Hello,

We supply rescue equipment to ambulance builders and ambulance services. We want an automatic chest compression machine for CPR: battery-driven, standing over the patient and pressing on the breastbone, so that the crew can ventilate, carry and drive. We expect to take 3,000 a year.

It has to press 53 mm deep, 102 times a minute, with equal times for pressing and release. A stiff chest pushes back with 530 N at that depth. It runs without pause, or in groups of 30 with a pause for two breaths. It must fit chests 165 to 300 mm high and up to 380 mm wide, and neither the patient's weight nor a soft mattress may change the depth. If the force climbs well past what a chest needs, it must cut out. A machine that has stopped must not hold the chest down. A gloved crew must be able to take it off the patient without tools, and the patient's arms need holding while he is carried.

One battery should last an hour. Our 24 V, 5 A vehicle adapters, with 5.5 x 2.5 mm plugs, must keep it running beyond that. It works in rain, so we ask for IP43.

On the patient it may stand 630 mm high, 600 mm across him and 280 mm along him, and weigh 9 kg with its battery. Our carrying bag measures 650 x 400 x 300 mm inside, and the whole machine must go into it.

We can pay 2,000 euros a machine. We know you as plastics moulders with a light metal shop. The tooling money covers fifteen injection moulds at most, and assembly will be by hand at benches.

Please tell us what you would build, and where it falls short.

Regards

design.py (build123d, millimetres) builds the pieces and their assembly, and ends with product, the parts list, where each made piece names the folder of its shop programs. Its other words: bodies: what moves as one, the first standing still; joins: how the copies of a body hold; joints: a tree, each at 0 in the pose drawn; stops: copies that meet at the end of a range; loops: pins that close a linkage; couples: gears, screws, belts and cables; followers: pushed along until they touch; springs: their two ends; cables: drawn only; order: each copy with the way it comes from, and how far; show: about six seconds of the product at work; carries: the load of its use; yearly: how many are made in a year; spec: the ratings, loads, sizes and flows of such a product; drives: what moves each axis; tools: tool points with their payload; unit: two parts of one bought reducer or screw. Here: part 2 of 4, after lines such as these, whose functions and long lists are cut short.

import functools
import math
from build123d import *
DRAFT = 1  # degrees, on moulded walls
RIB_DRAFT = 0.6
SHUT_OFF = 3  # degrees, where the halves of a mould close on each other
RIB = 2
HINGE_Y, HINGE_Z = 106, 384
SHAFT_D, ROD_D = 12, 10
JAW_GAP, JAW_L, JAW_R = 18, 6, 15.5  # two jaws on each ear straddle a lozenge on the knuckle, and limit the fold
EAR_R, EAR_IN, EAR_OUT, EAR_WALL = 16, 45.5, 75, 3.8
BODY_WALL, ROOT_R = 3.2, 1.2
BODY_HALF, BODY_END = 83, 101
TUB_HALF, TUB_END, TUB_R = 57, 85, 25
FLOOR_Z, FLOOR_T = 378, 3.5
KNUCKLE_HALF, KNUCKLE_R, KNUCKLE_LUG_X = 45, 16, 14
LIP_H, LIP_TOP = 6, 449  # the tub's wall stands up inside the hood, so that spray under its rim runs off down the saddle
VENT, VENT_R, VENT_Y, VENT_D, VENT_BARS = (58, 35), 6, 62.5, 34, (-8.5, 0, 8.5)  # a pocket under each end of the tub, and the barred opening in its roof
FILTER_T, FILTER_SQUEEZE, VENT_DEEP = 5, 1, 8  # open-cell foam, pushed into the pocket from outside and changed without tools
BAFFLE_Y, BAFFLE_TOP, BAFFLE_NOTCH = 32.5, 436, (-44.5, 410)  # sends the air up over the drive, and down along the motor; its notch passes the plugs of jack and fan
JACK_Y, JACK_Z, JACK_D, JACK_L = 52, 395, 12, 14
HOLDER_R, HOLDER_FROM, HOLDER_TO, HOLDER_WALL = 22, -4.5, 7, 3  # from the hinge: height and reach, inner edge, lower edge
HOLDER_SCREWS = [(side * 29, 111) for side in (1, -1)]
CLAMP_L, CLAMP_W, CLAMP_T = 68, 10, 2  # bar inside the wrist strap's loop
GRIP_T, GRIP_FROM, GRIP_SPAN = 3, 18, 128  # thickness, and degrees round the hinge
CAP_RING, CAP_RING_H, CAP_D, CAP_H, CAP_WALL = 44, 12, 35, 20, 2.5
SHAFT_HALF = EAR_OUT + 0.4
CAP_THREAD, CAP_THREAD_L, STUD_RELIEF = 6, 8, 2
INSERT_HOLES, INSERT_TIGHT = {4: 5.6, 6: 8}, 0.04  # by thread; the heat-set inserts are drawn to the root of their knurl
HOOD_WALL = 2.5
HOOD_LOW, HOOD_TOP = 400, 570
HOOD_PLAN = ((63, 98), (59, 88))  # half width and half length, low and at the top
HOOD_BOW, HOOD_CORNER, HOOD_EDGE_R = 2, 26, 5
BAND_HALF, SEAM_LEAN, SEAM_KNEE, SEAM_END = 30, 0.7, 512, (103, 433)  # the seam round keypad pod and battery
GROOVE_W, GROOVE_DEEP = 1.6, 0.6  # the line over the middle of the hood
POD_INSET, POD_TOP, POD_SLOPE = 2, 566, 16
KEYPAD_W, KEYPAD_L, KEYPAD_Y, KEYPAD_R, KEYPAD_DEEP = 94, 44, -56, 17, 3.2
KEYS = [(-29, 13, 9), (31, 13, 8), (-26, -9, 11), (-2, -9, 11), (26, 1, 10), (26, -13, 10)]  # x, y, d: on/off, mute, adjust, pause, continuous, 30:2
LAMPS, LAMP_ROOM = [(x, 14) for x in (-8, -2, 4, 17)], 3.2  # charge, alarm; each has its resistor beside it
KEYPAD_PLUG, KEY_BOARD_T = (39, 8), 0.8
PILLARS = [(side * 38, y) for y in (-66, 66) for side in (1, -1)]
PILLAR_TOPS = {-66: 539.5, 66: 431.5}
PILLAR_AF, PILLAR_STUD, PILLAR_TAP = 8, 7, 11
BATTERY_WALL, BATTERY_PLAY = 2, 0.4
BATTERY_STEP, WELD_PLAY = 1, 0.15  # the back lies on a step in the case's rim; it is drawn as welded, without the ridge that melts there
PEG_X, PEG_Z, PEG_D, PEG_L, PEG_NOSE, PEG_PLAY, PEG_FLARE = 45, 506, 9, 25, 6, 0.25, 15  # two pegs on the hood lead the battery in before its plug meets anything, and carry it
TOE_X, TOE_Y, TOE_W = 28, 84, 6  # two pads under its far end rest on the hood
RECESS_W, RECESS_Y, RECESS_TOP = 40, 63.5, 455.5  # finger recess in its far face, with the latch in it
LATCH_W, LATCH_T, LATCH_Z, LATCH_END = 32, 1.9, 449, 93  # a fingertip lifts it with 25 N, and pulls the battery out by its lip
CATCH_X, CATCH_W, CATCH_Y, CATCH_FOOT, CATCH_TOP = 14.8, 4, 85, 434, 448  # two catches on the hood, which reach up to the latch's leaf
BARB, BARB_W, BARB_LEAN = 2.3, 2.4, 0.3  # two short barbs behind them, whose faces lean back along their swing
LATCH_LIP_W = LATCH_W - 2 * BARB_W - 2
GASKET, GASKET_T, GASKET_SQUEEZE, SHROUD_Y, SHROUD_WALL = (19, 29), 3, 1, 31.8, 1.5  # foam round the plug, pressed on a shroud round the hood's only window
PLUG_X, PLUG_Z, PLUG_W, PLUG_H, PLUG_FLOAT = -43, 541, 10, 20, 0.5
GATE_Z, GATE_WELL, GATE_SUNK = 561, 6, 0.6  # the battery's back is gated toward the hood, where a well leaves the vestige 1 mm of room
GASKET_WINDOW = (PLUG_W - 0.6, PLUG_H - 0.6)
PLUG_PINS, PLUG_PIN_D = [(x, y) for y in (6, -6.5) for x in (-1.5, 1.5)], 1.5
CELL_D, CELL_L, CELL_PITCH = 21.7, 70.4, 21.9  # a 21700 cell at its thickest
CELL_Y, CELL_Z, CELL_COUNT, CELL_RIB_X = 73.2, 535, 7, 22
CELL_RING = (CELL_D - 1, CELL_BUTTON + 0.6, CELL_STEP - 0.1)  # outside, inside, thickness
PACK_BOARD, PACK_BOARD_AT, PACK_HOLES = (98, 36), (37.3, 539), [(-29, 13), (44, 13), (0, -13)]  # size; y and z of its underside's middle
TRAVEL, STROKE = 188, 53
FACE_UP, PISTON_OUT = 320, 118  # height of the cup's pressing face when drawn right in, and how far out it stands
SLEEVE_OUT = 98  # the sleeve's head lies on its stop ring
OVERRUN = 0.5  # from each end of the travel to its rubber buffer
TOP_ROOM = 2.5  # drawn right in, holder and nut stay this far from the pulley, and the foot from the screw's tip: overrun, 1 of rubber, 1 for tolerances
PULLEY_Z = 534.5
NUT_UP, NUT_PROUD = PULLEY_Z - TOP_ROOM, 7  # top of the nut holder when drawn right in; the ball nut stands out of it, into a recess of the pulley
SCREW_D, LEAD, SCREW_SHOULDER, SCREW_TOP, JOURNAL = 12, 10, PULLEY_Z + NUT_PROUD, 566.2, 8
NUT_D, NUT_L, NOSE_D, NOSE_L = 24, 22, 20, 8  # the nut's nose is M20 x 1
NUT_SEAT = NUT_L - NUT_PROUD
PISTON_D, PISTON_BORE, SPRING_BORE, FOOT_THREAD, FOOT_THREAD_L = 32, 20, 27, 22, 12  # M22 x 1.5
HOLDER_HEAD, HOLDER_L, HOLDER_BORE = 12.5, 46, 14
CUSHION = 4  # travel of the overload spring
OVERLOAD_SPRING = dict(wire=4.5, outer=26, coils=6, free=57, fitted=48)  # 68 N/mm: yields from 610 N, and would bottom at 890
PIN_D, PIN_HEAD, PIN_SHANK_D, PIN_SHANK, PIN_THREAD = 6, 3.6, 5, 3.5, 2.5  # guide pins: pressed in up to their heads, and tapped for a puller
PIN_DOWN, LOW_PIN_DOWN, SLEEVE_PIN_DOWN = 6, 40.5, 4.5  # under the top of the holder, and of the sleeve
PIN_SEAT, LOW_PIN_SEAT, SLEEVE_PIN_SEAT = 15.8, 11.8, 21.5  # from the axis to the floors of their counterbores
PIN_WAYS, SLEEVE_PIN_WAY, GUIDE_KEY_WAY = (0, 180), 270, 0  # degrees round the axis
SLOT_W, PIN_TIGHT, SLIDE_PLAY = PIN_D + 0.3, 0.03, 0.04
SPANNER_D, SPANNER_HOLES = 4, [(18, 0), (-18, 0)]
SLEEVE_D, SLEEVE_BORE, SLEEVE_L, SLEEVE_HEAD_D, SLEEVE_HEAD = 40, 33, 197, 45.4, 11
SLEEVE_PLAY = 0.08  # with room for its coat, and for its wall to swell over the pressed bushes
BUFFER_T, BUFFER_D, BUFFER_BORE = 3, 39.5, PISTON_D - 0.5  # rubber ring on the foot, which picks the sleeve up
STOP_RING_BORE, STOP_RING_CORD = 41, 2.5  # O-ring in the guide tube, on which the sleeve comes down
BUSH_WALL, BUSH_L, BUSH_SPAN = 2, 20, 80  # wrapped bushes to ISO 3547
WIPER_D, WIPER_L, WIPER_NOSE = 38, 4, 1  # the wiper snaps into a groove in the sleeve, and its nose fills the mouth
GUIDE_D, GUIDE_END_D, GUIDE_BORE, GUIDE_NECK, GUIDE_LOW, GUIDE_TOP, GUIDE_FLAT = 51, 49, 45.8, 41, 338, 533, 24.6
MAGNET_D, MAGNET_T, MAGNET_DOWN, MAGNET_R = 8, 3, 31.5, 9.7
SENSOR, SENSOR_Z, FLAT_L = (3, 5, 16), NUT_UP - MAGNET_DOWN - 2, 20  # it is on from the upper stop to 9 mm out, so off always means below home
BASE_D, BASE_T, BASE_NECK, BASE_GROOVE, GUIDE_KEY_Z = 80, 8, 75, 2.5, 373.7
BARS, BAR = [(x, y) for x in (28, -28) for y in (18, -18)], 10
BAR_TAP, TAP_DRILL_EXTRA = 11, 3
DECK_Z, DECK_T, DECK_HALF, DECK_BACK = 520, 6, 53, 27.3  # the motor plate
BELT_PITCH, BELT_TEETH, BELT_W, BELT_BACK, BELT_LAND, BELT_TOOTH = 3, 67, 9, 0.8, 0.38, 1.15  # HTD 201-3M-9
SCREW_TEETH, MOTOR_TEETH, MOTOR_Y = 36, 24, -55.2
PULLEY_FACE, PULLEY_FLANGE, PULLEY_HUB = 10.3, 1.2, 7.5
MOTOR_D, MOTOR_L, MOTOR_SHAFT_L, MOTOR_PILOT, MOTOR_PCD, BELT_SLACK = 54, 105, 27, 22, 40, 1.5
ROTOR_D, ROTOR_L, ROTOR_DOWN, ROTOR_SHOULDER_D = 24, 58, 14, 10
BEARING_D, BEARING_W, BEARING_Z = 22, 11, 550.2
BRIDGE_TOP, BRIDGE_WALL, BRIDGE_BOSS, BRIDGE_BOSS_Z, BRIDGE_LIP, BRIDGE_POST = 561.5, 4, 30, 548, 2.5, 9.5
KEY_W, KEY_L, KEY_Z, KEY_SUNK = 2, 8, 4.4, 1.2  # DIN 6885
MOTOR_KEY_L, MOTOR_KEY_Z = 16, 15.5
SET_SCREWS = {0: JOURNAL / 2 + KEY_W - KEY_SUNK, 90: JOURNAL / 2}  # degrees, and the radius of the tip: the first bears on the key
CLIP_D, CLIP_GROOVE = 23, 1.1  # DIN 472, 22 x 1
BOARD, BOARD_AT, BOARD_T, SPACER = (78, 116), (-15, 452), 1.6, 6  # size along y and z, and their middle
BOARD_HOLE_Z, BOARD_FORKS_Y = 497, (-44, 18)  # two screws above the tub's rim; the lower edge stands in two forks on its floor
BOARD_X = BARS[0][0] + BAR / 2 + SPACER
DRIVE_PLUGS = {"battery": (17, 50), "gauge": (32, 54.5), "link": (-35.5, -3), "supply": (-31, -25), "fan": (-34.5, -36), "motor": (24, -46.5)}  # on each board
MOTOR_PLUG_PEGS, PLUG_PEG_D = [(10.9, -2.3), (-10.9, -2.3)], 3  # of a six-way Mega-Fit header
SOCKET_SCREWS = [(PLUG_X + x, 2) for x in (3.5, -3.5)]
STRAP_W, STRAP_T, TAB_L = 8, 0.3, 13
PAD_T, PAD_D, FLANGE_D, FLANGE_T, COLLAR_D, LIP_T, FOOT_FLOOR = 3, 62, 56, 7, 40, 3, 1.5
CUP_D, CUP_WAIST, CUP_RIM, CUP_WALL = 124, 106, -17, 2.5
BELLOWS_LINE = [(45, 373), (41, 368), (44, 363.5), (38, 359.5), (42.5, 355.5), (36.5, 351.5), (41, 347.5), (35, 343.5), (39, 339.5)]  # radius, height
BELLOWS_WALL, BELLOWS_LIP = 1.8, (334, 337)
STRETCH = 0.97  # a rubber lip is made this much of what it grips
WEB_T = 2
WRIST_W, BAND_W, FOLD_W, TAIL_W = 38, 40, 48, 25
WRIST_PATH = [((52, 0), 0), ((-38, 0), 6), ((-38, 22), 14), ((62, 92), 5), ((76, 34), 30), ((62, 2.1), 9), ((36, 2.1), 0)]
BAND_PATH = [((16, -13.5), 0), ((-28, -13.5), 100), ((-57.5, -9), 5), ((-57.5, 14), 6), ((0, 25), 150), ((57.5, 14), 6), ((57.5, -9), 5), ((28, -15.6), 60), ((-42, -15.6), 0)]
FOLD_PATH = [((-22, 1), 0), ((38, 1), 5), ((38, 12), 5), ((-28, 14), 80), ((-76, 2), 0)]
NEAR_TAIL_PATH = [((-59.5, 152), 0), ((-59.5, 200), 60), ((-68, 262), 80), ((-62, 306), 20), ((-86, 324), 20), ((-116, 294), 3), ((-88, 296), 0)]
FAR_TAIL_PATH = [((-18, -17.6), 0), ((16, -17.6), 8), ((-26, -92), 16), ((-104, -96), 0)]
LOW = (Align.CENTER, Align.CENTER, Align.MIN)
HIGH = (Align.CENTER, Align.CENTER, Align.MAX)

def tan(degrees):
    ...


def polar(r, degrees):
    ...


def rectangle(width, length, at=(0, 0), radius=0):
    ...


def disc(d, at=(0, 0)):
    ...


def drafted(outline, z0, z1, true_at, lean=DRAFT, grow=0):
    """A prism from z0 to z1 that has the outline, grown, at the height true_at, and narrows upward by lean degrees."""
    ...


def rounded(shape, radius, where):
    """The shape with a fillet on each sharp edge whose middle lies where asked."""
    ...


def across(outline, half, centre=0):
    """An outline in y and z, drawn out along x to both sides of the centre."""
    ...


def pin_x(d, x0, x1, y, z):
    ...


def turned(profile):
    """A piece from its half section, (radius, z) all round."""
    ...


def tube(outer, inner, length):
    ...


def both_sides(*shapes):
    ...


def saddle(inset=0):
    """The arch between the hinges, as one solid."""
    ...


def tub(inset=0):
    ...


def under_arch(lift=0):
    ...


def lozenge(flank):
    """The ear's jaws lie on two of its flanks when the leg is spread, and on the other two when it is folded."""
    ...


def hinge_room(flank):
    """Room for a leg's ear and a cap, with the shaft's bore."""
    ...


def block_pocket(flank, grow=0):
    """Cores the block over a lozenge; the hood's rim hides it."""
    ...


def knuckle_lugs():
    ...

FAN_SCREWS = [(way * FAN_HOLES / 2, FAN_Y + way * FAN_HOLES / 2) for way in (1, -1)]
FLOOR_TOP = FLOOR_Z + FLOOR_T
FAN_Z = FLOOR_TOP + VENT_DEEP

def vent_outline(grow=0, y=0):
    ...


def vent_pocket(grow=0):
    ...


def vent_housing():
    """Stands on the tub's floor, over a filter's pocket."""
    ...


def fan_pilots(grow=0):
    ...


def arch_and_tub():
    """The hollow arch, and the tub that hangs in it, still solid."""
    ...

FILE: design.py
def tub_room():
    """The tub's inside, round two baffles that spread the drive's pull to its walls."""
    with BuildPart() as room:
        add(tub(BODY_WALL))
        for y, top in ((-BAFFLE_Y, FLOOR_TOP + 9), (BAFFLE_Y, BAFFLE_TOP)):
            add(drafted(rectangle(2 * TUB_HALF + 4, 2.8, (0, y)), FLOOR_TOP - 1, top, FLOOR_TOP, 0.5), mode=Mode.SUBTRACT)
            fillet(room.edges(Select.NEW).filter_by_position(Axis.Z, FLOOR_Z, top - 1), ROOT_R)
    return room.part


def make_body():
    ribs = [drafted(rectangle(200, RIB, (0, y)), 380, 450, 430, -RIB_DRAFT) for y in (-68, -34, 0, 34, 68)]
    with BuildPart() as body:
        add(arch_and_tub())
        add([(rib & saddle(BODY_WALL / 2)) - under_arch() for rib in ribs])
        add(both_sides(knuckle_lugs()))
        add(tub_room(), mode=Mode.SUBTRACT)
        with Locations((0, 0, LIP_TOP)):  # a flat on the lip, for the gate
            Box(2 * BODY_HALF, 2 * BODY_END, LIP_H, align=LOW, mode=Mode.SUBTRACT)
        seat, skin = HINGE_Z + HOLDER_R - HOLDER_WALL, HINGE_Z + KNUCKLE_R - 3
        add(both_sides(*(drafted(disc(6.6, point), z0, z1, skin, lean) for point in HOLDER_SCREWS for z0, z1, lean in ((skin, seat, DRAFT), (skin - 6, skin, -DRAFT)))))
        add(both_sides(*(drafted(disc(2.2, point), seat - 10, seat, seat - 5, -RIB_DRAFT) for point in HOLDER_SCREWS)), mode=Mode.SUBTRACT)
        plans = [rectangle(JAW_L + 0.6, 10, (flank * (KNUCKLE_HALF - JAW_L / 2), HINGE_Y - JAW_R + 4.5)) for flank in (1, -1)]
        blocks = [drafted(plan, HINGE_Z + 3, 420, HINGE_Z, -RIB_DRAFT) & saddle(BODY_WALL / 2) for plan in plans]
        add(both_sides(lozenge(1), lozenge(-1), *blocks))  # a block under the roof covers each lozenge, which would otherwise be an undercut
        add(both_sides(block_pocket(1), block_pocket(-1)), mode=Mode.SUBTRACT)
        add(both_sides(hinge_room(1), hinge_room(-1)), mode=Mode.SUBTRACT)
        add(both_sides(vent_housing()))
        add(both_sides(rounded(vent_pocket(), BODY_WALL / 2, lambda p: p.Z > FLOOR_Z + FILTER_T)), mode=Mode.SUBTRACT)
        add(both_sides(drafted(disc(VENT_D, (0, VENT_Y)), FLOOR_TOP, FAN_Z + 1, FLOOR_Z + VENT_DEEP, -DRAFT)), mode=Mode.SUBTRACT)
        add(both_sides(*(drafted(rectangle(VENT[0] + 2, RIB + 0.4, (0, VENT_Y + y)), FLOOR_Z + FILTER_T, FLOOR_Z + VENT_DEEP + 0.3, FLOOR_Z + FILTER_T, -DRAFT) for y in VENT_BARS)))
        add(drafted(rectangle(13, 6, (BAFFLE_NOTCH[0], BAFFLE_Y)), BAFFLE_NOTCH[1], BAFFLE_TOP + 1, BAFFLE_NOTCH[1], -DRAFT), mode=Mode.SUBTRACT)
        edge = BOARD_AT[1] - BOARD[1] / 2
        forks = [(flank * (BOARD_X + BOARD_T / 2), y) for flank in (1, -1) for y in BOARD_FORKS_Y]
        add([drafted(rectangle(8, RIB + 0.4, point), FLOOR_TOP - 1, edge + 3.5, edge) for point in forks])
        add([drafted(rectangle(BOARD_T + 0.1, 6, point), edge - 0.4, edge + 1.6, edge, -DRAFT) for point in forks], mode=Mode.SUBTRACT)
        add([drafted(rectangle(BOARD_T + 0.15, 6, point), edge + 1.5, edge + 4, edge + 1.5, -25) for point in forks], mode=Mode.SUBTRACT)  # lead-in
        add([drafted(disc(6.2, point), FLOOR_Z + FILTER_T, FAN_Z - 1, FLOOR_Z + FILTER_T, -DRAFT) for point in FAN_SCREWS])
        add(fan_pilots(), mode=Mode.SUBTRACT)
        openings = [disc(GUIDE_D + 1)] + [disc(4.5, point) for point in BARS + PILLARS]
        add([drafted(opening, FLOOR_Z - 1, FLOOR_TOP + 0.01, FLOOR_Z, -DRAFT) for opening in openings], mode=Mode.SUBTRACT)
        add(pin_x(JACK_D + 0.3, TUB_HALF - 5, TUB_HALF + 5, JACK_Y, JACK_Z), mode=Mode.SUBTRACT)
    return body.part


def make_vent_filter():
    with BuildPart() as foam:
        extrude(vent_outline(FILTER_SQUEEZE / 2), amount=FILTER_T)
    return foam.part


def make_hinge_shaft():
    with BuildPart() as shaft:
        Cylinder(SHAFT_D / 2, 2 * SHAFT_HALF)
        chamfer(shaft.edges().filter_by(GeomType.CIRCLE), 0.5)
        Cylinder(CAP_THREAD / 2, 2 * (SHAFT_HALF + CAP_THREAD_L + STUD_RELIEF))
        ends = shaft.edges().filter_by(GeomType.CIRCLE).sort_by(Axis.Z)
        chamfer([ends[0], ends[-1]], 0.7)
        with BuildSketch(Plane.XY.offset(SHAFT_HALF), Plane.XY.offset(-SHAFT_HALF - STUD_RELIEF)):  # thread reliefs
            Circle(CAP_THREAD / 2 + 1)
            Circle(CAP_THREAD / 2 - 0.7, mode=Mode.SUBTRACT)
        extrude(amount=STUD_RELIEF, mode=Mode.SUBTRACT)
    return shaft.part


def cap_body(inset=0):
    ring, knob, step, top = CAP_RING / 2 - inset, CAP_D / 2 - inset, CAP_RING_H - inset, CAP_H - inset
    with BuildPart() as cap:
        with BuildSketch(Plane.XZ) as profile:
            with BuildLine():
                Polyline((0, top), (0, -inset), (ring, -inset), (ring - 0.3, step), (knob, step), (knob - 0.2, top - 3))
                TangentArc((0, top), (knob - 0.2, top - 3), tangent=(1, 0))
            make_face()
            fillet([v for v in profile.vertices() if v.Y > 1 and v.X > 1 and abs(v.X - knob) > 0.01], 3 - inset)
        revolve(axis=Axis.Z)
    return cap.part


def make_hinge_cap():
    with BuildPart() as cap:
        add(cap_body())
        add(cap_body(CAP_WALL), mode=Mode.SUBTRACT)
        add(drafted(disc(INSERT_HOLES[CAP_THREAD] + 7), 0, CAP_H - 2, 0, -RIB_DRAFT))
        seat = CAP_THREAD_L + STUD_RELIEF  # for the threaded insert
        add(drafted(disc(INSERT_HOLES[CAP_THREAD]), 0, seat, seat - CAP_THREAD_L / 2, RIB_DRAFT), mode=Mode.SUBTRACT)
        add(drafted(disc(CAP_THREAD + 0.6), seat, CAP_H - CAP_WALL, seat), mode=Mode.SUBTRACT)
    return cap.part


def holder_outline(inset=0):
    r = HOLDER_R - inset
    with BuildSketch() as outline:
        Polygon((HOLDER_FROM - inset, HOLDER_TO - inset), (r + 0.3, HOLDER_TO - inset), (r, r), (HOLDER_FROM - inset, r), align=None)
        fillet([v for v in outline.vertices() if v.X > 0 and v.Y > HOLDER_TO + 1], 10 - inset)
    return outline.sketch


def holder_plan():
    """Its ends and its inner side are open, and the ends lean for the mould to close there."""
    return drafted(rectangle(2 * EAR_OUT - 0.2, 40, (0, HOLDER_FROM - HOLDER_WALL / 2 + 20)), 0, 30, HOLDER_TO, SHUT_OFF)


def make_strap_holder():
    with BuildPart() as holder:
        add(across(holder_outline(), EAR_OUT))
        add(across(holder_outline(HOLDER_WALL), EAR_OUT + 1), mode=Mode.SUBTRACT)
        add(holder_plan(), mode=Mode.INTERSECT)
        with Locations(*[(x, y - HINGE_Y, HOLDER_R) for x, y in HOLDER_SCREWS]):
            Hole(1.6)
    return holder.part


def grip_plan():
    return drafted(rectangle(2 * KNUCKLE_HALF - 0.4, 80), 0, 30, 7, SHUT_OFF)


def make_grip():
    with BuildPart() as grip:
        with BuildSketch(Plane.YZ):
            Circle(KNUCKLE_R + GRIP_T)
            Circle(KNUCKLE_R + 0.08, mode=Mode.SUBTRACT)
            Polygon((0, 0), polar(60, 90 - GRIP_SPAN / 2), (0, 60), polar(60, 90 + GRIP_SPAN / 2), align=None, mode=Mode.INTERSECT)
        extrude(amount=KNUCKLE_HALF, both=True)
        add(grip_plan(), mode=Mode.INTERSECT)
    return grip.part


# ---------------------------------------------------------------- hood, keypad and battery

KEYPAD = Pos(0, KEYPAD_Y, POD_TOP + (KEYPAD_Y + BAND_HALF) * tan(POD_SLOPE)) * Rot(POD_SLOPE, 0, 0)  # in the pod's roof


def hood_plan(z, inset):
    """Four bowed sides with round corners."""
    a, b = (low + (top - low) * (z - HOOD_LOW) / (HOOD_TOP - HOOD_LOW) - inset for low, top in zip(*HOOD_PLAN))
    x, y = a - HOOD_BOW, b - HOOD_BOW
    with BuildSketch(Plane.XY.offset(z)) as plan:
        with BuildLine():
            for way in (1, -1):
                ThreePointArc((way * x, -y), (way * a, 0), (way * x, y))
                ThreePointArc((-x, way * y), (0, way * b), (x, way * y))
        make_face()
        fillet(plan.vertices(), HOOD_CORNER - inset)
    return plan.sketch.wire()


def hood_block(inset, top):
    return Solid.make_loft([hood_plan(z, inset) for z in (HOOD_LOW - inset, top)], ruled=True)


@functools.cache
def pod(inset=0):
    """The keypad's end of the head; turned half round, it is the battery."""
    with BuildPart() as block:
        add(hood_block(POD_INSET + inset, HOOD_TOP + 40))
        split(bisect_by=Plane(KEYPAD).offset(-inset), keep=Keep.BOTTOM)
        fillet(block.faces().sort_by(Axis.Z)[-1].edges(), HOOD_EDGE_R - inset)
        split(bisect_by=Plane.XZ.offset(BAND_HALF - 5), keep=Keep.TOP)
    return block.part


def seam(grow=0):
    """Seen along x, the hood's middle band and skirt; pod and battery lie outside it."""
    top, knee = (BAND_HALF, HOOD_TOP + 20), (BAND_HALF + (HOOD_TOP + 20 - SEAM_KNEE) * tan(SEAM_LEAN), SEAM_KNEE)
    with BuildSketch() as outline:
        with BuildLine():
            wall = Polyline((0, top[1]), top, knee)
            sweep_out = TangentArc(knee, SEAM_END, tangent=wall % 1)
            Polyline(SEAM_END, sweep_out @ 1 + (sweep_out % 1) * 40, (150, HOOD_LOW - 30), (0, HOOD_LOW - 30))
            mirror(about=Plane.YZ)
        make_face()
        offset(amount=grow, kind=Kind.INTERSECTION)
    return across(outline.sketch, 100)


def keypad_outline(grow=0):
    with BuildSketch() as outline:
        Rectangle(KEYPAD_W + 2 * grow, KEYPAD_L + 2 * grow)
        fillet(outline.vertices().group_by(Axis.Y)[0], KEYPAD_R + grow)
        fillet(outline.vertices().group_by(Axis.Y)[-1], 5 + grow)
    return outline.sketch


def keypad_recess(grow=0):
    return KEYPAD * drafted(keypad_outline(), -KEYPAD_DEEP - grow, 0.5 - grow / 2, 0, -POD_SLOPE - 4, grow)


@functools.cache
def hood_body(inset=0):
    with BuildPart() as hood:
        add(hood_block(inset, HOOD_TOP - inset))
        fillet(hood.edges().group_by(Axis.Z)[-1], HOOD_EDGE_R - inset)
        add(seam(-inset), mode=Mode.INTERSECT)
        add(pod(inset))
        add(keypad_recess(inset), mode=Mode.SUBTRACT)
    return hood.part


ALONG_Y = Rot(-90, 0, 0)  # lays a prism's z along y, and its y along -z


def round_plug(width, height, y0, y1, lean):
    """A prism along y about the battery's plug, true at y0."""
    return ALONG_Y * drafted(rectangle(width, height, (PLUG_X, -PLUG_Z), 1.5), y0, y1, y0, lean)


def hood_window(y0, y1):
    return round_plug(PLUG_W + 2, PLUG_H + 2, y0, y1, -DRAFT)


def on_pegs(profile):
    """A half section (radius, y from the hood's wall), turned about each peg's axis."""
    return [Pos(flank * PEG_X, BAND_HALF + 1, PEG_Z) * ALONG_Y * turned(profile) for flank in (1, -1)]


def peg_radius(y):
    return PEG_D / 2 - y * tan(RIB_DRAFT)


def keypad_way(z0, z1):
    at = (KEYPAD * Pos(*KEYPAD_PLUG, -KEYPAD_DEEP)).position
    return drafted(rectangle(9, 19, (at.X, at.Y + 1), 2), z0, z1, at.Z, SHUT_OFF)


def hood_room():
    """The hood's hollow, rounded along the seams of pod and battery, and round the keypad's recess."""
    band, edge, roof = hood_block(HOOD_WALL + 1, HOOD_TOP - HOOD_WALL - 1), seam(-HOOD_WALL).shell(), Plane(KEYPAD).offset(-HOOD_WALL)
    return rounded(hood_body(HOOD_WALL), HOOD_WALL / 2, lambda p: not band.is_inside(p) if edge.distance_to(p) < 0.01 else roof.contains(p, 0.01))


def make_hood():
    with BuildPart() as hood:
        add(hood_body())
        add(hood_room(), mode=Mode.SUBTRACT)
        add(Pos(0, 0, 0.2) * saddle(), mode=Mode.SUBTRACT)
        bosses = [(x, y, PILLAR_TOPS[y]) for x, y in PILLARS]
        add([drafted(disc(2 * INSERT_HOLES[4], (x, y)), end, end + 18, end, -DRAFT) & hood_body(HOOD_WALL / 2) for x, y, end in bosses])
        with Locations(bosses):
            Cylinder(INSERT_HOLES[4] / 2, 9.5, align=LOW, mode=Mode.SUBTRACT)
        add([drafted(disc(INSERT_HOLES[4] - 0.4, (x, y)), end + 9, end + 20, end + 9) & hood_body(HOOD_WALL) for x, y, end in bosses], mode=Mode.SUBTRACT)
        add(round_plug(PLUG_W + 2 + 2 * SHROUD_WALL, PLUG_H + 2 + 2 * SHROUD_WALL, BAND_HALF, SHROUD_Y, DRAFT))
        add(hood_window(BAND_HALF - 4, BAND_HALF + 4), mode=Mode.SUBTRACT)
        floor = BAND_HALF + (HOOD_TOP + 20 - GATE_Z) * tan(SEAM_LEAN) - GATE_SUNK
        add(ALONG_Y * drafted(disc(GATE_WELL, (0, -GATE_Z)), floor, floor + 1, floor, -45), mode=Mode.SUBTRACT)
        nose = PEG_L - PEG_NOSE
        add(on_pegs([(0, -1), (peg_radius(-1), -1), (peg_radius(nose), nose), (3.2, PEG_L), (2.3, PEG_L), (2, 0.5), (0, 0.5)]))
        with BuildSketch() as catch:  # square toward the battery's barb, with a ramp that lifts it
            Polygon((CATCH_Y - 0.1, CATCH_FOOT + 2), (CATCH_Y + 0.2, CATCH_TOP), (CATCH_Y + 1.5, CATCH_TOP), (LATCH_END, CATCH_TOP - 4.5), (LATCH_END + 0.2, CATCH_FOOT), align=None)
        add([across(catch.sketch, CATCH_W, flank * CATCH_X) & drafted(rectangle(CATCH_W, 40, (flank * CATCH_X, CATCH_Y)), CATCH_FOOT - 1, CATCH_TOP + 1, CATCH_FOOT) for flank in (1, -1)])
        add(drafted(rectangle(200, GROOVE_W), 430, HOOD_TOP + 1, 430, -0.05) - hood_block(GROOVE_DEEP, HOOD_TOP - GROOVE_DEEP), mode=Mode.SUBTRACT)
        add(keypad_way(545, 565), mode=Mode.SUBTRACT)
    return hood.part


KEY_BOARD = KEYPAD * Pos(0, 0, -KEYPAD_DEEP)


def make_keypad_board():
    with BuildPart() as board:
        extrude(keypad_outline(-1.5), amount=KEY_BOARD_T)
    return board.part


def make_keymat():
    """Lies on the keypad's board, with a hollow over each switch and lamp."""
    thick = KEYPAD_DEEP - KEY_BOARD_T
    with BuildPart() as mat:
        add(drafted(keypad_outline(-0.1), 0, thick, thick, -POD_SLOPE - 4))
        for x, y, d in KEYS:
            add(drafted(disc(d, (x, y)), thick, thick + 1.2, thick, 30))
        add([drafted(disc(3.4, point), thick, thick + 0.5, thick, 30) for point in LAMPS])
        add([drafted(disc(7.4, (x, y)), 0, 2.3, 0) for x, y, _ in KEYS] + [drafted(rectangle(3, 2 * LAMP_ROOM + 0.6, (x, y - LAMP_ROOM / 2), 1), 0, 1.4, 0) for x, y in LAMPS], mode=Mode.SUBTRACT)
    return mat.part


CELLS = [(CELL_Y - k % 2 * CELL_PITCH * math.sqrt(3) / 2, CELL_Z - k * CELL_PITCH / 2) for k in range(CELL_COUNT)]  # y, z, in series from the top
GASKET_Y = SHROUD_Y - GASKET_SQUEEZE


def battery_body(inset=0):
    return Rot(0, 0, 180) * pod(inset)


def cell_ribs(y0, y1, z0, z1, lean):
    ribs = Compound([ALONG_Y * drafted(rectangle(1.5, z1 - z0, (flank * CELL_RIB_X, -(z0 + z1) / 2)), y0, y1, (y0 + y1) / 2, lean) for flank in (1, -1)])
    return (ribs & battery_body(BATTERY_WALL / 2 + (lean > 0) * 2)) - [pin_x(CELL_D + 0.1, -40, 40, y, z) for y, z in CELLS]


def finger_recess(grow=0, lean=-RIB_DRAFT):
    return ALONG_Y * drafted(rectangle(RECESS_W + 2 * grow, 60, (0, 30 - RECESS_TOP - grow), 2 + grow), RECESS_Y - 5 * grow, 100, 100 if lean > 0 else RECESS_Y, lean)


def recess_core(grow=0):
    """Cores the recess's end wall out from the hood's side."""
    return ALONG_Y * drafted(rectangle(RECESS_W - 1 + 2 * grow, 60, (0, 30 - RECESS_TOP - grow), 2), 50, RECESS_Y - BATTERY_WALL + grow, RECESS_Y)


def peg_sockets(grow=0):
    """Flared, and closed against the cells."""
    r, end = PEG_PLAY / 2 + grow, PEG_L + 0.5 + grow
    return on_pegs([(0, -1), (PEG_FLARE / 2 + grow + 0.2, -1), (PEG_FLARE / 2 + grow, 1), (peg_radius(5) + r, 5 + grow / 2), (peg_radius(end) + r, end), (0, end)])


def gasket_recess(grow=0):
    return round_plug(GASKET[0] + 0.4 + 2 * grow, GASKET[1] + 0.4 + 2 * grow, BAND_HALF, GASKET_Y + GASKET_T + grow, DRAFT)


def make_battery_case():
    with BuildPart() as case:
        add(battery_body())
        add(battery_body(BATTERY_WALL), mode=Mode.SUBTRACT)
        add(seam(BATTERY_PLAY), mode=Mode.SUBTRACT)
        add(battery_body(BATTERY_STEP) & seam(BATTERY_PLAY + BATTERY_WALL), mode=Mode.SUBTRACT)
        add(finger_recess(), mode=Mode.SUBTRACT)
        add(cell_ribs(CELL_Y + 4, 100, CELLS[-1][1] - 8, CELL_Z + 8, -RIB_DRAFT))
    return case.part


def latch_plan(width, end, top):
    """A wedge that has this width at the catches, and narrows toward its end."""
    with BuildPart() as wedge:
        with BuildSketch(Plane.XY.offset(top)):
            Polygon(*[(flank * (width / 2 + (CATCH_Y - y) * tan(SHUT_OFF)), y) for flank, y in ((1, BAND_HALF), (1, end), (-1, end), (-1, BAND_HALF))], align=None)
        extrude(amount=HOOD_LOW - top)
    return wedge.part


def toe_pad(flank, grow=0):
    with BuildPart() as pad:
        with BuildSketch(Plane.XY.offset(CATCH_FOOT)):
            Polygon(*[(flank * TOE_X + way * (TOE_W / 2 + grow + y * tan(SHUT_OFF)), TOE_Y + y) for way, y in ((1, -grow), (1, 40), (-1, 40), (-1, -grow))], align=None)
        extrude(amount=15, both=True)
    return pad.part


def battery_latch():
    """A leaf from the recess's end wall, with a barb at each edge and a lip between them. A pull draws the barbs further in."""
    root, tip = RECESS_Y - 0.1, CATCH_TOP - BARB
    under, top = ([(y, z - (y - root) * tan(lean)) for y in (root, LATCH_END)] for z, lean in ((LATCH_Z, RIB_DRAFT), (LATCH_Z + LATCH_T, 2 * RIB_DRAFT)))
    with BuildSketch() as leaf:
        Polygon(under[0], (LATCH_END - 1.8, under[1][1]), (LATCH_END - 1.6, LATCH_Z - 2.5), (LATCH_END, LATCH_Z - 2.5), top[1], (RECESS_Y, top[0][1]), (RECESS_Y, top[0][1] + 2), (root, top[0][1] + 2), align=None)
        fillet(leaf.vertices().sort_by_distance((RECESS_Y, top[0][1]))[0], BATTERY_WALL / 2)
    with BuildSketch() as barb:
        Polygon((CATCH_Y - 8, LATCH_Z + 0.5), (CATCH_Y - 2, tip), (CATCH_Y - BARB_LEAN, tip), (CATCH_Y, CATCH_TOP), (CATCH_Y, LATCH_Z + 0.5), align=None)
    with BuildPart() as latch:
        add(across(leaf.sketch, RECESS_W / 2))
        add([across(barb.sketch, BARB_W, flank * (CATCH_X + BARB_W / 2)) for flank in (1, -1)])
        add(latch_plan(LATCH_W, CATCH_Y, RECESS_TOP) + latch_plan(LATCH_LIP_W, LATCH_END + 1, RECESS_TOP), mode=Mode.INTERSECT)
    return latch.part


def make_battery_back():
    with BuildPart() as back:
        add(battery_body(BATTERY_STEP + WELD_PLAY) & (seam(BATTERY_PLAY + BATTERY_WALL) - seam(BATTERY_PLAY)))
        add(cell_ribs(BAND_HALF, CELLS[1][0] - 4, CELLS[-2][1] - 8, CELLS[3][1] + 8, RIB_DRAFT) - seam(BATTERY_PLAY + 1))
        fillet(back.edges(Select.NEW), BATTERY_WALL / 2)
        add((finger_recess(BATTERY_WALL, RIB_DRAFT) & battery_body(BATTERY_WALL + 0.02)) - seam(BATTERY_PLAY + 1))
        fillet(back.edges(Select.NEW).filter_by_position(Axis.Y, 0, CATCH_Y), BATTERY_WALL / 2)
        add([wall - seam(BATTERY_PLAY + 1) for wall in (*peg_sockets(1.8), gasket_recess(1.5))])
        add([(toe_pad(flank) & battery_body(BATTERY_WALL) & seam(BATTERY_PLAY + 1)) - seam(0.02) for flank in (1, -1)])
        for x, z in PACK_HOLES:
            add(ALONG_Y * drafted(disc(5.6, (x, -PACK_BOARD_AT[1] - z)), BAND_HALF + 2, PACK_BOARD_AT[0], PACK_BOARD_AT[0]))
            add(ALONG_Y * drafted(disc(1.7, (x, -PACK_BOARD_AT[1] - z)), BAND_HALF + 1.9, PACK_BOARD_AT[0], PACK_BOARD_AT[0], -RIB_DRAFT), mode=Mode.SUBTRACT)
        add([rounded(recess, BATTERY_WALL / 2, lambda p: abs(p.Y - RECESS_Y) < BATTERY_WALL + 1) for recess in (finger_recess(), recess_core())], mode=Mode.SUBTRACT)
        add([gasket_recess(), *peg_sockets()], mode=Mode.SUBTRACT)
        add(round_plug(PLUG_W + 1.2, PLUG_H + 1.2, BAND_HALF, PACK_BOARD_AT[0], DRAFT), mode=Mode.SUBTRACT)
        add(battery_latch())
    return back.part


def make_battery_gasket():
    """Its opening hugs the plug, and so seals the battery too."""
    with BuildPart() as gasket:
        with BuildSketch():
            RectangleRounded(*GASKET, 2)
            RectangleRounded(*GASKET_WINDOW, 1, mode=Mode.SUBTRACT)
        extrude(amount=GASKET_T)
    return gasket.part


def make_cell_ring():
    return tube(*CELL_RING)


# ---------------------------------------------------------------- webbing


def ribbon(path, width):
    """A strap along a middle line in x and y; its width lies along z."""
    points, radii = zip(*path)
    with BuildPart() as strap:
        with BuildLine() as middle:
            FilletPolyline(*points, radius=radii[1:-1])
        with BuildSketch(Plane(points[0], x_dir=(0, 0, 1), z_dir=Vector(points[1]) - Vector(points[0]))):
            Rectangle(width, WEB_T)
        sweep(path=middle.wire())
    return strap.part


WRIST_HOLES = [WRIST_PATH[0][0][0] - x for x, _ in HOLDER_SCREWS]  # from the strap's end
WRIST_Y = BODY_END + WRIST_W / 2


def make_wrist_strap():
    with BuildPart() as strap:
        add(ribbon(WRIST_PATH, WRIST_W))
        with Locations(*[Location((x, 0, WRIST_Y - y), (90, 0, 0)) for x, y in HOLDER_SCREWS]):
            Cylinder(1.6, WEB_T + 1, mode=Mode.SUBTRACT)
    return strap.part


def clamp_outline():
    with BuildSketch() as outline:
        SlotOverall(CLAMP_L, CLAMP_W)
        with Locations(*[(x, 0) for x, _ in HOLDER_SCREWS]):
            Circle(1.6, mode=Mode.SUBTRACT)
    return outline.sketch


def make_strap_clamp():
    with BuildPart() as bar:
        extrude(clamp_outline(), amount=CLAMP_T)
    return bar.part


def make_leg_strap():
    return ribbon(BAND_PATH, BAND_W)


def make_strap_fold():
    return ribbon(FOLD_PATH, FOLD_W)


def make_near_strap_tail():
    return ribbon(NEAR_TAIL_PATH, TAIL_W)


def make_far_strap_tail():
    return ribbon(FAR_TAIL_PATH, WRIST_W)


# ---------------------------------------------------------------- cup and bellows


def cup_lines():
    """The skirt's outer and inner line, from the pad out to the rim."""
    top, r = PAD_T + FLANGE_T + LIP_T, CUP_D / 2
    outer = [(STRETCH * COLLAR_D / 2, top), (r - 8, top - 1), (r + 1, 2), (CUP_WAIST / 2, -8), (r + 1, CUP_RIM + 1)]
    inner = [(PAD_D / 2, top - CUP_WALL - 0.3), (r - 9, top - 1 - CUP_WALL), (r - 2.4, 2), (CUP_WAIST / 2 - 3.6, -8), (r - 1, CUP_RIM)]
    return outer, inner


def make_suction_cup():
    outer, inner = cup_lines()
    seat, pocket = PAD_T + FLANGE_T, STRETCH * FLANGE_D / 2
    with BuildPart() as cup:
        with BuildSketch(Plane.XZ) as profile:
            Polygon((0, 0), (PAD_D / 2, 0), *inner, (outer[-1][0], CUP_RIM), *outer[::-1], (outer[0][0], seat), (pocket, seat), (pocket, PAD_T), (0, PAD_T), align=None)
            for points, radius in ((outer[1:3], 5.5), (inner[1:3], 3), (outer[3:4], 1.5), (inner[3:4], 3), ([(PAD_D / 2, 0), inner[0]], 2)):
                fillet([v for v in profile.vertices() if any(math.dist((v.X, v.Y), p) < 0.01 for p in points)], radius)
        revolve(axis=Axis.Z)
    return cup.part


def make_bellows():
    """Its upper lip lies in the base ring's groove; the lower one wipes the sleeve."""
    neck, lip, bore = STRETCH * BASE_NECK / 2, FLOOR_Z - BASE_GROOVE, STRETCH * SLEEVE_D / 2
    outer, inner = BELLOWS_LINE, [(r - 1.4 * BELLOWS_WALL, z) for r, z in BELLOWS_LINE]
    heel, (low, high) = outer[-1][0] - 5, BELLOWS_LIP
    with BuildPart() as bellows:
        with BuildSketch(Plane.XZ) as profile:
            Polygon((neck, lip), (neck, FLOOR_Z), (BASE_D / 2 + 2.5, FLOOR_Z), *outer, (heel, low), (bore, low), (bore, high), (bore + 1.5, high), (bore + 3, low + BELLOWS_WALL), (heel - 1, low + BELLOWS_WALL), *inner[::-1], (BASE_D / 2 + 0.5, lip), align=None)
            fillet([v for v in profile.vertices() if any(math.dist((v.X, v.Y), p) < 0.01 for p in outer + inner)], 1.5)
        revolve(axis=Axis.Z)
    return bellows.part


# ---------------------------------------------------------------- drive

FOOT_H = FLANGE_T + LIP_T
SLEEVE_UP = FACE_UP + PAD_T + FOOT_H + BUFFER_T
SCREW_TIP = FACE_UP + PAD_T + FOOT_FLOOR + TOP_ROOM
PISTON_L = NUT_UP - HOLDER_HEAD - CUSHION - (FACE_UP + PAD_T + FOOT_H)
SPRING_SEAT = HOLDER_L + OVERLOAD_SPRING["fitted"] - HOLDER_HEAD - CUSHION  # under the piston's top
PISTON_SLOT = [PISTON_L + HOLDER_HEAD + CUSHION - LOW_PIN_DOWN - down for down in (0, CUSHION)]
SLEEVE_SLOT = [NUT_UP - PIN_DOWN - SLEEVE_UP - down for down in (-BUFFER_T / 2, TRAVEL + OVERRUN - SLEEVE_OUT)]

SLEEVE_PIN_Z = SLEEVE_L - SLEEVE_PIN_DOWN
GUIDE_SLOT = [GUIDE_TOP - GUIDE_LOW, SLEEVE_UP + SLEEVE_PIN_Z - SLEEVE_OUT - STOP_RING_CORD - GUIDE_LOW]  # open above; the pin never reaches its end
STOP_RING_SEAT = SLEEVE_UP + SLEEVE_L - SLEEVE_HEAD - SLEEVE_OUT - STOP_RING_CORD
GUIDE_L, BAR_L, DECK_TOP = GUIDE_TOP - GUIDE_LOW, DECK_Z - FLOOR_TOP, DECK_Z + DECK_T


def radial(z, degrees, r=0):
    """A place at that height and radius, with its z pointing outward."""
    return Pos(0, 0, z) * Rot(0, 0, degrees) * Pos(r, 0, 0) * Rot(0, 90, 0)


def wall_slot(ends, degrees):
    with BuildPart() as slot:
        with BuildSketch(Plane(radial(sum(ends) / 2, degrees))):
            SlotCenterToCenter(ends[0] - ends[1], SLOT_W)
        extrude(amount=GUIDE_D)
    return slot.part


def key(length):
    with BuildPart() as parallel:
        with BuildSketch():
            SlotOverall(length, KEY_W)
        extrude(amount=KEY_W)
    return parallel.part


def key_seat(z, degrees, d):
    """The floor of a keyway in a shaft of that diameter."""
    return radial(z, degrees, d / 2 - KEY_SUNK)


def foot_lines():
    """Outside and inside, from the spigot's end down."""
    top, r = FOOT_H + FOOT_THREAD_L, FOOT_THREAD / 2
    outside = [(r - 1, top), (r, top - 1), (r, FOOT_H + 3), (r - 1.1, FOOT_H + 3), (r - 1.1, FOOT_H), (COLLAR_D / 2 - 0.5, FOOT_H), (COLLAR_D / 2, FOOT_H - 0.5), (COLLAR_D / 2, FLANGE_T), (FLANGE_D / 2 - 0.5, FLANGE_T), (FLANGE_D / 2, FLANGE_T - 0.5), (FLANGE_D / 2, 1), (FLANGE_D / 2 - 1, 0)]
    return outside, [(HOLDER_BORE / 2, top), (HOLDER_BORE / 2, FOOT_FLOOR)]


def make_piston_foot():
    outside, inside = foot_lines()
    with BuildPart() as foot:
        add(turned(outside + [(0, 0), (0, inside[-1][1])] + inside[::-1]))
        with Locations(*SPANNER_HOLES):
            Cylinder(SPANNER_D / 2, SPANNER_D, align=LOW, mode=Mode.SUBTRACT)
    return foot.part


def make_foot_buffer():
    return tube(BUFFER_D, BUFFER_BORE, BUFFER_T)


def pin_seat(z, degrees, seat):
    """A guide pin's hole through one wall, with the counterbore on which its head stops."""
    return radial(z, degrees) * turned([(0, 0), (PIN_SHANK_D / 2, 0), (PIN_SHANK_D / 2, seat), (PIN_D / 2 + 0.05, seat), (PIN_D / 2 + 0.05, GUIDE_D), (0, GUIDE_D)])


def piston_lines():
    r, seat, thread = (PISTON_D - SLIDE_PLAY) / 2, PISTON_L - SPRING_SEAT, FOOT_THREAD / 2
    outside = [(r - 0.6, 0), (r, 1.5), (r, PISTON_L - 0.5), (r - 0.5, PISTON_L)]
    inside = [(SPRING_BORE / 2 + 0.5, PISTON_L), (SPRING_BORE / 2, PISTON_L - 0.5), (SPRING_BORE / 2, seat), (PISTON_BORE / 2, seat), (PISTON_BORE / 2, FOOT_THREAD_L + 5), (thread, FOOT_THREAD_L + 5), (thread, 0.5), (thread + 0.5, 0)]
    return outside, inside


def make_piston():
    outside, inside = piston_lines()
    with BuildPart() as piston:
        add(turned(outside + inside))
        add([wall_slot(PISTON_SLOT, way) for way in PIN_WAYS], mode=Mode.SUBTRACT)
    return piston.part


HOLDER_HEAD_D, HOLDER_D = SLEEVE_BORE - 0.6, SPRING_BORE - 0.1
HOLDER_PINS = [(PIN_DOWN, PIN_SEAT), (LOW_PIN_DOWN, LOW_PIN_SEAT)]


def nut_holder_lines():
    """Its top is z = 0. The ball nut is screwed in from above."""
    head, r, pocket, nose = HOLDER_HEAD_D / 2, HOLDER_D / 2, NUT_D / 2 + 0.1, NOSE_D / 2
    outside = [(head - 0.5, 0), (head, -0.5), (head, -HOLDER_HEAD), (r, -HOLDER_HEAD), (r, 0.8 - HOLDER_L), (r - 0.8, -HOLDER_L)]
    inside = [(HOLDER_BORE / 2, -HOLDER_L), (HOLDER_BORE / 2, -NUT_SEAT - NOSE_L - 3), (nose, -NUT_SEAT - NOSE_L - 3), (nose, -NUT_SEAT), (pocket, -NUT_SEAT), (pocket, -0.5), (pocket + 0.5, 0)]
    return outside, inside


def make_nut_holder():
    outside, inside = nut_holder_lines()
    with BuildPart() as holder:
        add(turned(outside + inside))
        add([pin_seat(-down, way, seat) for down, seat in HOLDER_PINS for way in PIN_WAYS], mode=Mode.SUBTRACT)
        with Locations(radial(-MAGNET_DOWN, 0, MAGNET_R)):
            Cylinder(MAGNET_D / 2 + 0.05, 5, align=LOW, mode=Mode.SUBTRACT)
    return holder.part


def guide_pin_line():
    """Its shoulder is z = 0."""
    head, shank = PIN_D / 2, (PIN_SHANK_D + PIN_TIGHT) / 2
    return [(shank - 0.3, -PIN_SHANK), (shank, 0.3 - PIN_SHANK), (shank, 0), (head, 0), (head, PIN_HEAD - 0.3), (head - 0.3, PIN_HEAD)]


def make_guide_pin():
    return turned(guide_pin_line() + [(PIN_THREAD / 2, PIN_HEAD), (PIN_THREAD / 2, -PIN_SHANK)])


def make_overload_spring():
    return tube(OVERLOAD_SPRING["outer"], OVERLOAD_SPRING["outer"] - 2 * OVERLOAD_SPRING["wire"], OVERLOAD_SPRING["fitted"])


def sleeve_lines():
    """Its head is the stop both ways: on the stop ring below, and under the bearing bridge above."""
    r, head, seat, bore, deep = (SLEEVE_D - SLEEVE_PLAY) / 2, SLEEVE_HEAD_D / 2, PISTON_D / 2 + BUSH_WALL, SLEEVE_BORE / 2, BUSH_SPAN + WIPER_L
    neck = SLEEVE_L - SLEEVE_HEAD
    outside = [(r - 0.4, 0), (r, 1), (r, neck), (head - 0.3, neck), (head, neck + 0.3), (head, SLEEVE_L - 0.5), (head - 0.5, SLEEVE_L)]
    return outside, [(bore, SLEEVE_L), (bore, deep), (seat, deep), (seat, 0.3), (seat + 0.3, 0)]


def make_sleeve():
    outside, inside = sleeve_lines()
    with BuildPart() as sleeve:
        add(turned(outside + inside))
        with Locations((0, 0, WIPER_NOSE)):
            Cylinder(WIPER_D / 2, WIPER_L - WIPER_NOSE, align=LOW, mode=Mode.SUBTRACT)
        add([wall_slot(SLEEVE_SLOT, way) for way in PIN_WAYS], mode=Mode.SUBTRACT)
        add(pin_seat(SLEEVE_PIN_Z, SLEEVE_PIN_WAY, SLEEVE_PIN_SEAT), mode=Mode.SUBTRACT)
    return sleeve.part


def guide_lines():
    end, r, seat, bore = GUIDE_END_D / 2 - 0.04, GUIDE_D / 2, SLEEVE_D / 2 + BUSH_WALL, GUIDE_BORE / 2
    low, high = FLOOR_Z - GUIDE_LOW, DECK_Z - 0.5 - GUIDE_LOW
    outside = [(end - 0.5, 0), (end, 0.5), (end, low), (r, low), (r, high), (end, high), (end, GUIDE_L - 0.5), (end - 0.5, GUIDE_L)]
    neck, stop = GUIDE_NECK / 2, STOP_RING_SEAT - GUIDE_LOW
    return outside, [(bore + 0.3, GUIDE_L), (bore, GUIDE_L - 0.3), (bore, stop), (neck, stop), (neck, BUSH_SPAN), (seat, BUSH_SPAN), (seat, 0.4), (seat + 0.4, 0)]


def make_guide_tube():
    outside, inside = guide_lines()
    with BuildPart() as guide:
        add(turned(outside + inside))
        with Locations((GUIDE_FLAT, 0, SENSOR_Z - GUIDE_LOW)):  # flat for the home sensor
            Box(5, GUIDE_D, FLAT_L, align=(Align.MIN, Align.CENTER, Align.CENTER), mode=Mode.SUBTRACT)
        add(wall_slot(GUIDE_SLOT, SLEEVE_PIN_WAY), mode=Mode.SUBTRACT)
        add(key_seat(GUIDE_KEY_Z - GUIDE_LOW, GUIDE_KEY_WAY, GUIDE_END_D) * key(KEY_L), mode=Mode.SUBTRACT)
    return guide.part


def base_ring_lines():
    r, neck, bore, step = BASE_D / 2, BASE_NECK / 2, GUIDE_END_D / 2, BASE_T - BASE_GROOVE
    return [(r - 1, 0), (r, 1), (r, step), (neck, step), (neck, BASE_T)], [(bore + 0.3, BASE_T), (bore, BASE_T - 0.3), (bore, 0)]


def make_base_ring():
    outside, inside = base_ring_lines()
    with BuildPart() as ring:
        add(turned(outside + inside))
        with Locations(*BARS):
            Hole(2.25)
        with Locations(radial(0, GUIDE_KEY_WAY)):
            Box(3 * BASE_T, KEY_W + 0.05, GUIDE_END_D / 2 + 1, align=LOW, mode=Mode.SUBTRACT)
    return ring.part


def make_tie_bar():
    with BuildPart() as bar:
        Box(BAR, BAR, BAR_L, align=LOW)
        with Locations(Pos(0, 0, BAR_L), Rot(180, 0, 0)):
            Hole(2, BAR_TAP)
            Hole(1.65, BAR_TAP + TAP_DRILL_EXTRA)
        with Locations(radial(BOARD_HOLE_Z - FLOOR_TOP, 0)):
            Hole(1.5)
    return bar.part


MOTOR_SCREWS = [(x, MOTOR_Y + y) for x, y in (polar(MOTOR_PCD / 2, a) for a in (0, 90, 180, 270))]


def deck_outline():
    """The motor plate, without its round holes. The slots let the motor tension the belt."""
    with BuildSketch() as deck:
        with BuildLine():
            r = MOTOR_D / 2
            FilletPolyline((-r, MOTOR_Y), (-r, -36), (-DECK_HALF, -8), (-DECK_HALF, DECK_BACK), (DECK_HALF, DECK_BACK), (DECK_HALF, -8), (r, -36), (r, MOTOR_Y), radius=4)
            ThreePointArc((r, MOTOR_Y), (0, MOTOR_Y - r), (-r, MOTOR_Y))
        make_face()
        with Locations(*MOTOR_SCREWS):
            SlotCenterToCenter(2 * BELT_SLACK, 4.5, rotation=90, mode=Mode.SUBTRACT)
        with Locations((0, MOTOR_Y)):
            SlotCenterToCenter(2 * BELT_SLACK, MOTOR_PILOT + 0.3, rotation=90, mode=Mode.SUBTRACT)
        with Locations(polar(GUIDE_D / 2 - 3, SLEEVE_PIN_WAY)):  # passes the sleeve's pin
            RectangleRounded(SLOT_W + 2, 8, 1, mode=Mode.SUBTRACT)
    return deck.sketch


def make_motor_plate():
    with BuildPart() as plate:
        extrude(deck_outline(), amount=DECK_T, dir=(0, 0, 1))
        Hole(GUIDE_END_D / 2)
        with Locations(*BARS):
            Hole(2.25)
        with Locations(*SOCKET_SCREWS):
            Hole(1.5)
    return plate.part


REGISTER_H = SLEEVE_UP + SLEEVE_L + OVERRUN - DECK_TOP


def bridge_casting(stock=0):
    """A table on four posts, with the bearing's boss; two cheeks centre it on the guide tube, and stop the sleeve. z = 0 is the motor plate."""
    top, boss_low, boss_top = BRIDGE_TOP - DECK_TOP, BRIDGE_BOSS_Z - DECK_TOP, BEARING_Z + BEARING_W + BRIDGE_LIP - DECK_TOP
    under, (x, y) = top - BRIDGE_WALL, BARS[0]
    with BuildPart() as bridge:
        add(drafted(rectangle(GUIDE_END_D + 2, 18), -stock, under, 0, -DRAFT))
        add([drafted(disc(GUIDE_END_D - 1.6), -stock, REGISTER_H - 0.6, 0, DRAFT), drafted(disc(GUIDE_NECK + 1), 0, under, REGISTER_H, DRAFT)], mode=Mode.SUBTRACT)
        add([drafted(rectangle(2.6, 2 * y, (way * (GUIDE_END_D / 2 + 1.6), 0)), -stock, under, 0, -DRAFT) for way in (1, -1)])
        add([drafted(disc(BRIDGE_POST, point), -stock, under, 0, -DRAFT) for point in BARS])
        add(drafted(rectangle(2 * x + 12, 2 * y + 12, radius=6), under, top, under, 2))
        add([drafted(disc(BRIDGE_BOSS), boss_low, under, under, -2), drafted(disc(BRIDGE_BOSS), top, boss_top, top, 2)])
        add(drafted(disc(BEARING_D - 1.4), boss_low, boss_top - BRIDGE_LIP - 0.6, boss_low), mode=Mode.SUBTRACT)
        add(drafted(disc(BEARING_D - 3), under, boss_top, boss_top - BRIDGE_LIP, -DRAFT), mode=Mode.SUBTRACT)  # passes a socket for the lock nut
        add([lead for point in BARS for lead in (drafted(disc(4.3, point), -stock, 15, 0, 2), drafted(disc(4.3, point), top - 16, top, top, -2))], mode=Mode.SUBTRACT)  # for the drill
    return bridge.part


def make_bearing_bridge():
    seat = BEARING_Z - DECK_TOP
    with BuildPart() as bridge:
        add(bridge_casting())
        Cylinder(GUIDE_END_D / 2, REGISTER_H, align=LOW, mode=Mode.SUBTRACT)
        Cylinder(BEARING_D / 2, seat + BEARING_W, align=LOW, mode=Mode.SUBTRACT)
        with Locations(*BARS):
            Hole(2.25)
        with Locations((0, 0, seat)):
            Cylinder(CLIP_D / 2, CLIP_GROOVE, align=HIGH, mode=Mode.SUBTRACT)
    return bridge.part


def pillar(y):
    length = PILLAR_TOPS[y] - FLOOR_TOP
    with BuildPart() as post:
        with BuildSketch():
            RegularPolygon(PILLAR_AF / 2, 6, major_radius=False)
        extrude(amount=length)
        add(turned([(0, length), (1.5, length), (1.5, length + 1.5), (2, length + 1.5), (2, length + PILLAR_STUD - 0.5), (1.5, length + PILLAR_STUD), (0, length + PILLAR_STUD)]))
        with Locations(Rot(180, 0, 0)):
            Hole(2, PILLAR_TAP)
            Hole(1.65, PILLAR_TAP + TAP_DRILL_EXTRA)
    return post.part


def make_long_pillar():
    return pillar(min(PILLAR_TOPS))


def make_short_pillar():
    return pillar(max(PILLAR_TOPS))


def cell_strap(length):
    with BuildPart() as strap:
        with BuildSketch():
            with Locations((length / 2, 0)):
                RectangleRounded(length + STRAP_W, STRAP_W, 1.5)
        extrude(amount=STRAP_T)
    return strap.part


def make_cell_strap():
    return cell_strap(CELL_PITCH)


def make_cell_tab():
    return cell_strap(TAB_L)


# ---------------------------------------------------------------- circuit boards, bare

BOARD_PLACES = {flank: Location(Plane((flank * BOARD_X, *BOARD_AT), x_dir=(0, flank, 0), z_dir=(flank, 0, 0))) for flank in (1, -1)}
PACK_BOARD_PLACE = Location(Plane((0, *PACK_BOARD_AT), x_dir=(-1, 0, 0), z_dir=(0, 1, 0)))
PACK_SCREWS = [(-x, z) for x, z in PACK_HOLES]


def board_holes(flank):
    return [(flank * (way * BARS[0][1] - BOARD_AT[0]), BOARD_HOLE_Z - BOARD_AT[1]) for way in (1, -1)]


def bare_board(size, holes, d):
    with BuildPart() as board:
        extrude(rectangle(*size, radius=3), amount=BOARD_T)
        with Locations(*holes):
            Hole(d / 2)
    return board.part


def make_control_board():
    return bare_board(BOARD, board_holes(1), 3.2)


def make_drive_board():
    with BuildPart() as board:
        add(bare_board(BOARD, board_holes(-1), 3.2))
        with Locations(DRIVE_PLUGS["motor"]), Locations(*MOTOR_PLUG_PEGS):
            Hole(PLUG_PEG_D / 2)
    return board.part


def make_pack_board():
    with BuildPart() as board:
        add(bare_board(PACK_BOARD, PACK_SCREWS, 2.4))
        with Locations(*[(x - PLUG_X, y + PLUG_Z - PACK_BOARD_AT[1]) for x, y in PLUG_PINS]):
            Hole(PLUG_PIN_D / 2)
    return board.part


# ---------------------------------------------------------------- bought parts


def make_motor_stator():
    """Its face is z = 0; Hall sensors and encoder lie under the rear cap."""
    with BuildPart() as stator:
        Cylinder(MOTOR_D / 2, MOTOR_L - 20, align=HIGH)
        Cylinder(MOTOR_D / 2 - 2, MOTOR_L, align=HIGH)
        chamfer(stator.edges().group_by(Axis.Z)[0], 2)
        Cylinder(MOTOR_PILOT / 2, 2, align=LOW)
        with Locations((0, 0, 2)):
            Hole(JOURNAL / 2 + 0.05, MOTOR_L - 8)
            Hole(ROTOR_SHOULDER_D / 2 + 0.05, ROTOR_DOWN + 2)
        with Locations((0, 0, 1 - ROTOR_DOWN)):
            Cylinder(ROTOR_D / 2 + 0.5, ROTOR_L + 2, align=HIGH, mode=Mode.SUBTRACT)
        with PolarLocations(MOTOR_PCD / 2, 4):
            Hole(2, 9)
    return stator.part


def make_motor_rotor():
    """The pulley is keyed, and stands on the shaft's shoulder."""
    r, neck, end, shoulder = JOURNAL / 2 - 0.005, ROTOR_SHOULDER_D / 2, 10.1 - MOTOR_L, PULLEY_Z - PULLEY_HUB - DECK_Z
    magnets = [(r, -ROTOR_DOWN - ROTOR_L), (ROTOR_D / 2, -ROTOR_DOWN - ROTOR_L), (ROTOR_D / 2, -ROTOR_DOWN), (neck, -ROTOR_DOWN)]
    with BuildPart() as rotor:
        add(turned([(0, end), (r, end), *magnets, (neck, shoulder), (r, shoulder), (r, MOTOR_SHAFT_L - 0.5), (r - 0.5, MOTOR_SHAFT_L), (0, MOTOR_SHAFT_L)]))
        add(key_seat(MOTOR_KEY_Z, 0, JOURNAL) * key(MOTOR_KEY_L), mode=Mode.SUBTRACT)
    return rotor.part


def make_ball_screw():
    """Its shoulder is z = 0; the ball track is drawn at its major diameter."""
    r, j, tip, top = SCREW_D / 2, JOURNAL / 2, SCREW_TIP - SCREW_SHOULDER, SCREW_TOP - SCREW_SHOULDER
    with BuildPart() as screw:
        add(turned([(0, tip), (r - 0.6, tip), (r, tip + 0.6), (r, 0), (j, 0), (j, top - 0.6), (j - 0.6, top), (0, top)]))
        add(key_seat(KEY_Z, 0, JOURNAL) * key(KEY_L), mode=Mode.SUBTRACT)
    return screw.part


def make_ball_nut():
    r, nose, bore = NUT_D / 2, NOSE_D / 2, SCREW_D / 2 + 0.05
    return turned([(bore, 0), (r - 0.5, 0), (r, -0.5), (r, -NUT_L), (nose, -NUT_L), (nose, 0.6 - NUT_L - NOSE_L), (nose - 0.6, -NUT_L - NOSE_L), (bore, -NUT_L - NOSE_L)])


PULLEY_L = PULLEY_FACE + 2 * PULLEY_FLANGE
SCREW_R, MOTOR_R = (teeth * BELT_PITCH / math.tau for teeth in (SCREW_TEETH, MOTOR_TEETH))
BELT_LEAN = math.asin((SCREW_R - MOTOR_R) / -MOTOR_Y)
BELT_RUN = -MOTOR_Y * math.cos(BELT_LEAN)
SCREW_PHASE = math.degrees(BELT_PITCH / 2 / SCREW_R - BELT_LEAN)  # puts the grooves under the belt's teeth
MOTOR_PHASE = math.degrees(((BELT_RUN - BELT_PITCH / 2) % BELT_PITCH) / MOTOR_R - BELT_LEAN)


def pulley(teeth):
    r = teeth * BELT_PITCH / math.tau - BELT_LAND
    with BuildPart() as wheel:
        with BuildSketch(Plane.XY.offset(PULLEY_FLANGE)):
            Circle(r)
            with PolarLocations(r, teeth):
                Polygon((0.3, 1.15), (-BELT_TOOTH - 0.13, 0.7), (-BELT_TOOTH - 0.13, -0.7), (0.3, -1.15), align=None, mode=Mode.SUBTRACT)
        extrude(amount=PULLEY_FACE)
        with Locations((0, 0, 0), (0, 0, PULLEY_L - PULLEY_FLANGE)):
            Cylinder(r + 1.9, PULLEY_FLANGE, align=LOW)
    return wheel.part


def make_screw_pulley():
    with BuildPart() as wheel:
        add(pulley(SCREW_TEETH))
        Cylinder(5.75, BEARING_Z - PULLEY_Z, align=LOW)  # its boss bears on the bearing's inner ring
        Cylinder(NUT_D / 2 + 0.5, NUT_PROUD, align=LOW, mode=Mode.SUBTRACT)
        Hole(JOURNAL / 2 + 0.005)
        with Locations((JOURNAL / 2, 0, 0)):
            Box(2, KEY_W + 0.02, 40, mode=Mode.SUBTRACT)
    return wheel.part


def make_motor_pulley():
    with BuildPart() as wheel:
        add(pulley(MOTOR_TEETH))
        Cylinder(8, PULLEY_HUB, align=HIGH)
        Hole(JOURNAL / 2)
        with Locations((JOURNAL / 2, 0, 0)):
            Box(2, KEY_W + 0.02, 40, mode=Mode.SUBTRACT)
        with Locations(*[radial(-PULLEY_HUB / 2, a) for a in SET_SCREWS]):
            Cylinder(2, 9, align=LOW, mode=Mode.SUBTRACT)
    return wheel.part


def belt_point(s, out):
    """The point s along the pitch line and `out` outside it; the screw is at the origin, the motor toward +x."""
    wrap, a = MOTOR_R * (math.pi - 2 * BELT_LEAN), math.pi / 2 - BELT_LEAN
    if s < BELT_RUN:
        centre, r, run = 0, SCREW_R, s
    elif s < BELT_RUN + wrap:
        centre, r, run, a = -MOTOR_Y, MOTOR_R, 0, a - (s - BELT_RUN) / MOTOR_R
    elif s < 2 * BELT_RUN + wrap:
        centre, r, run, a = -MOTOR_Y, MOTOR_R, s - BELT_RUN - wrap, -a
    else:
        centre, r, run, a = 0, SCREW_R, 0, -a - (s - 2 * BELT_RUN - wrap) / SCREW_R
    return centre + (r + out) * math.cos(a) + run * math.sin(a), (r + out) * math.sin(a) - run * math.cos(a)
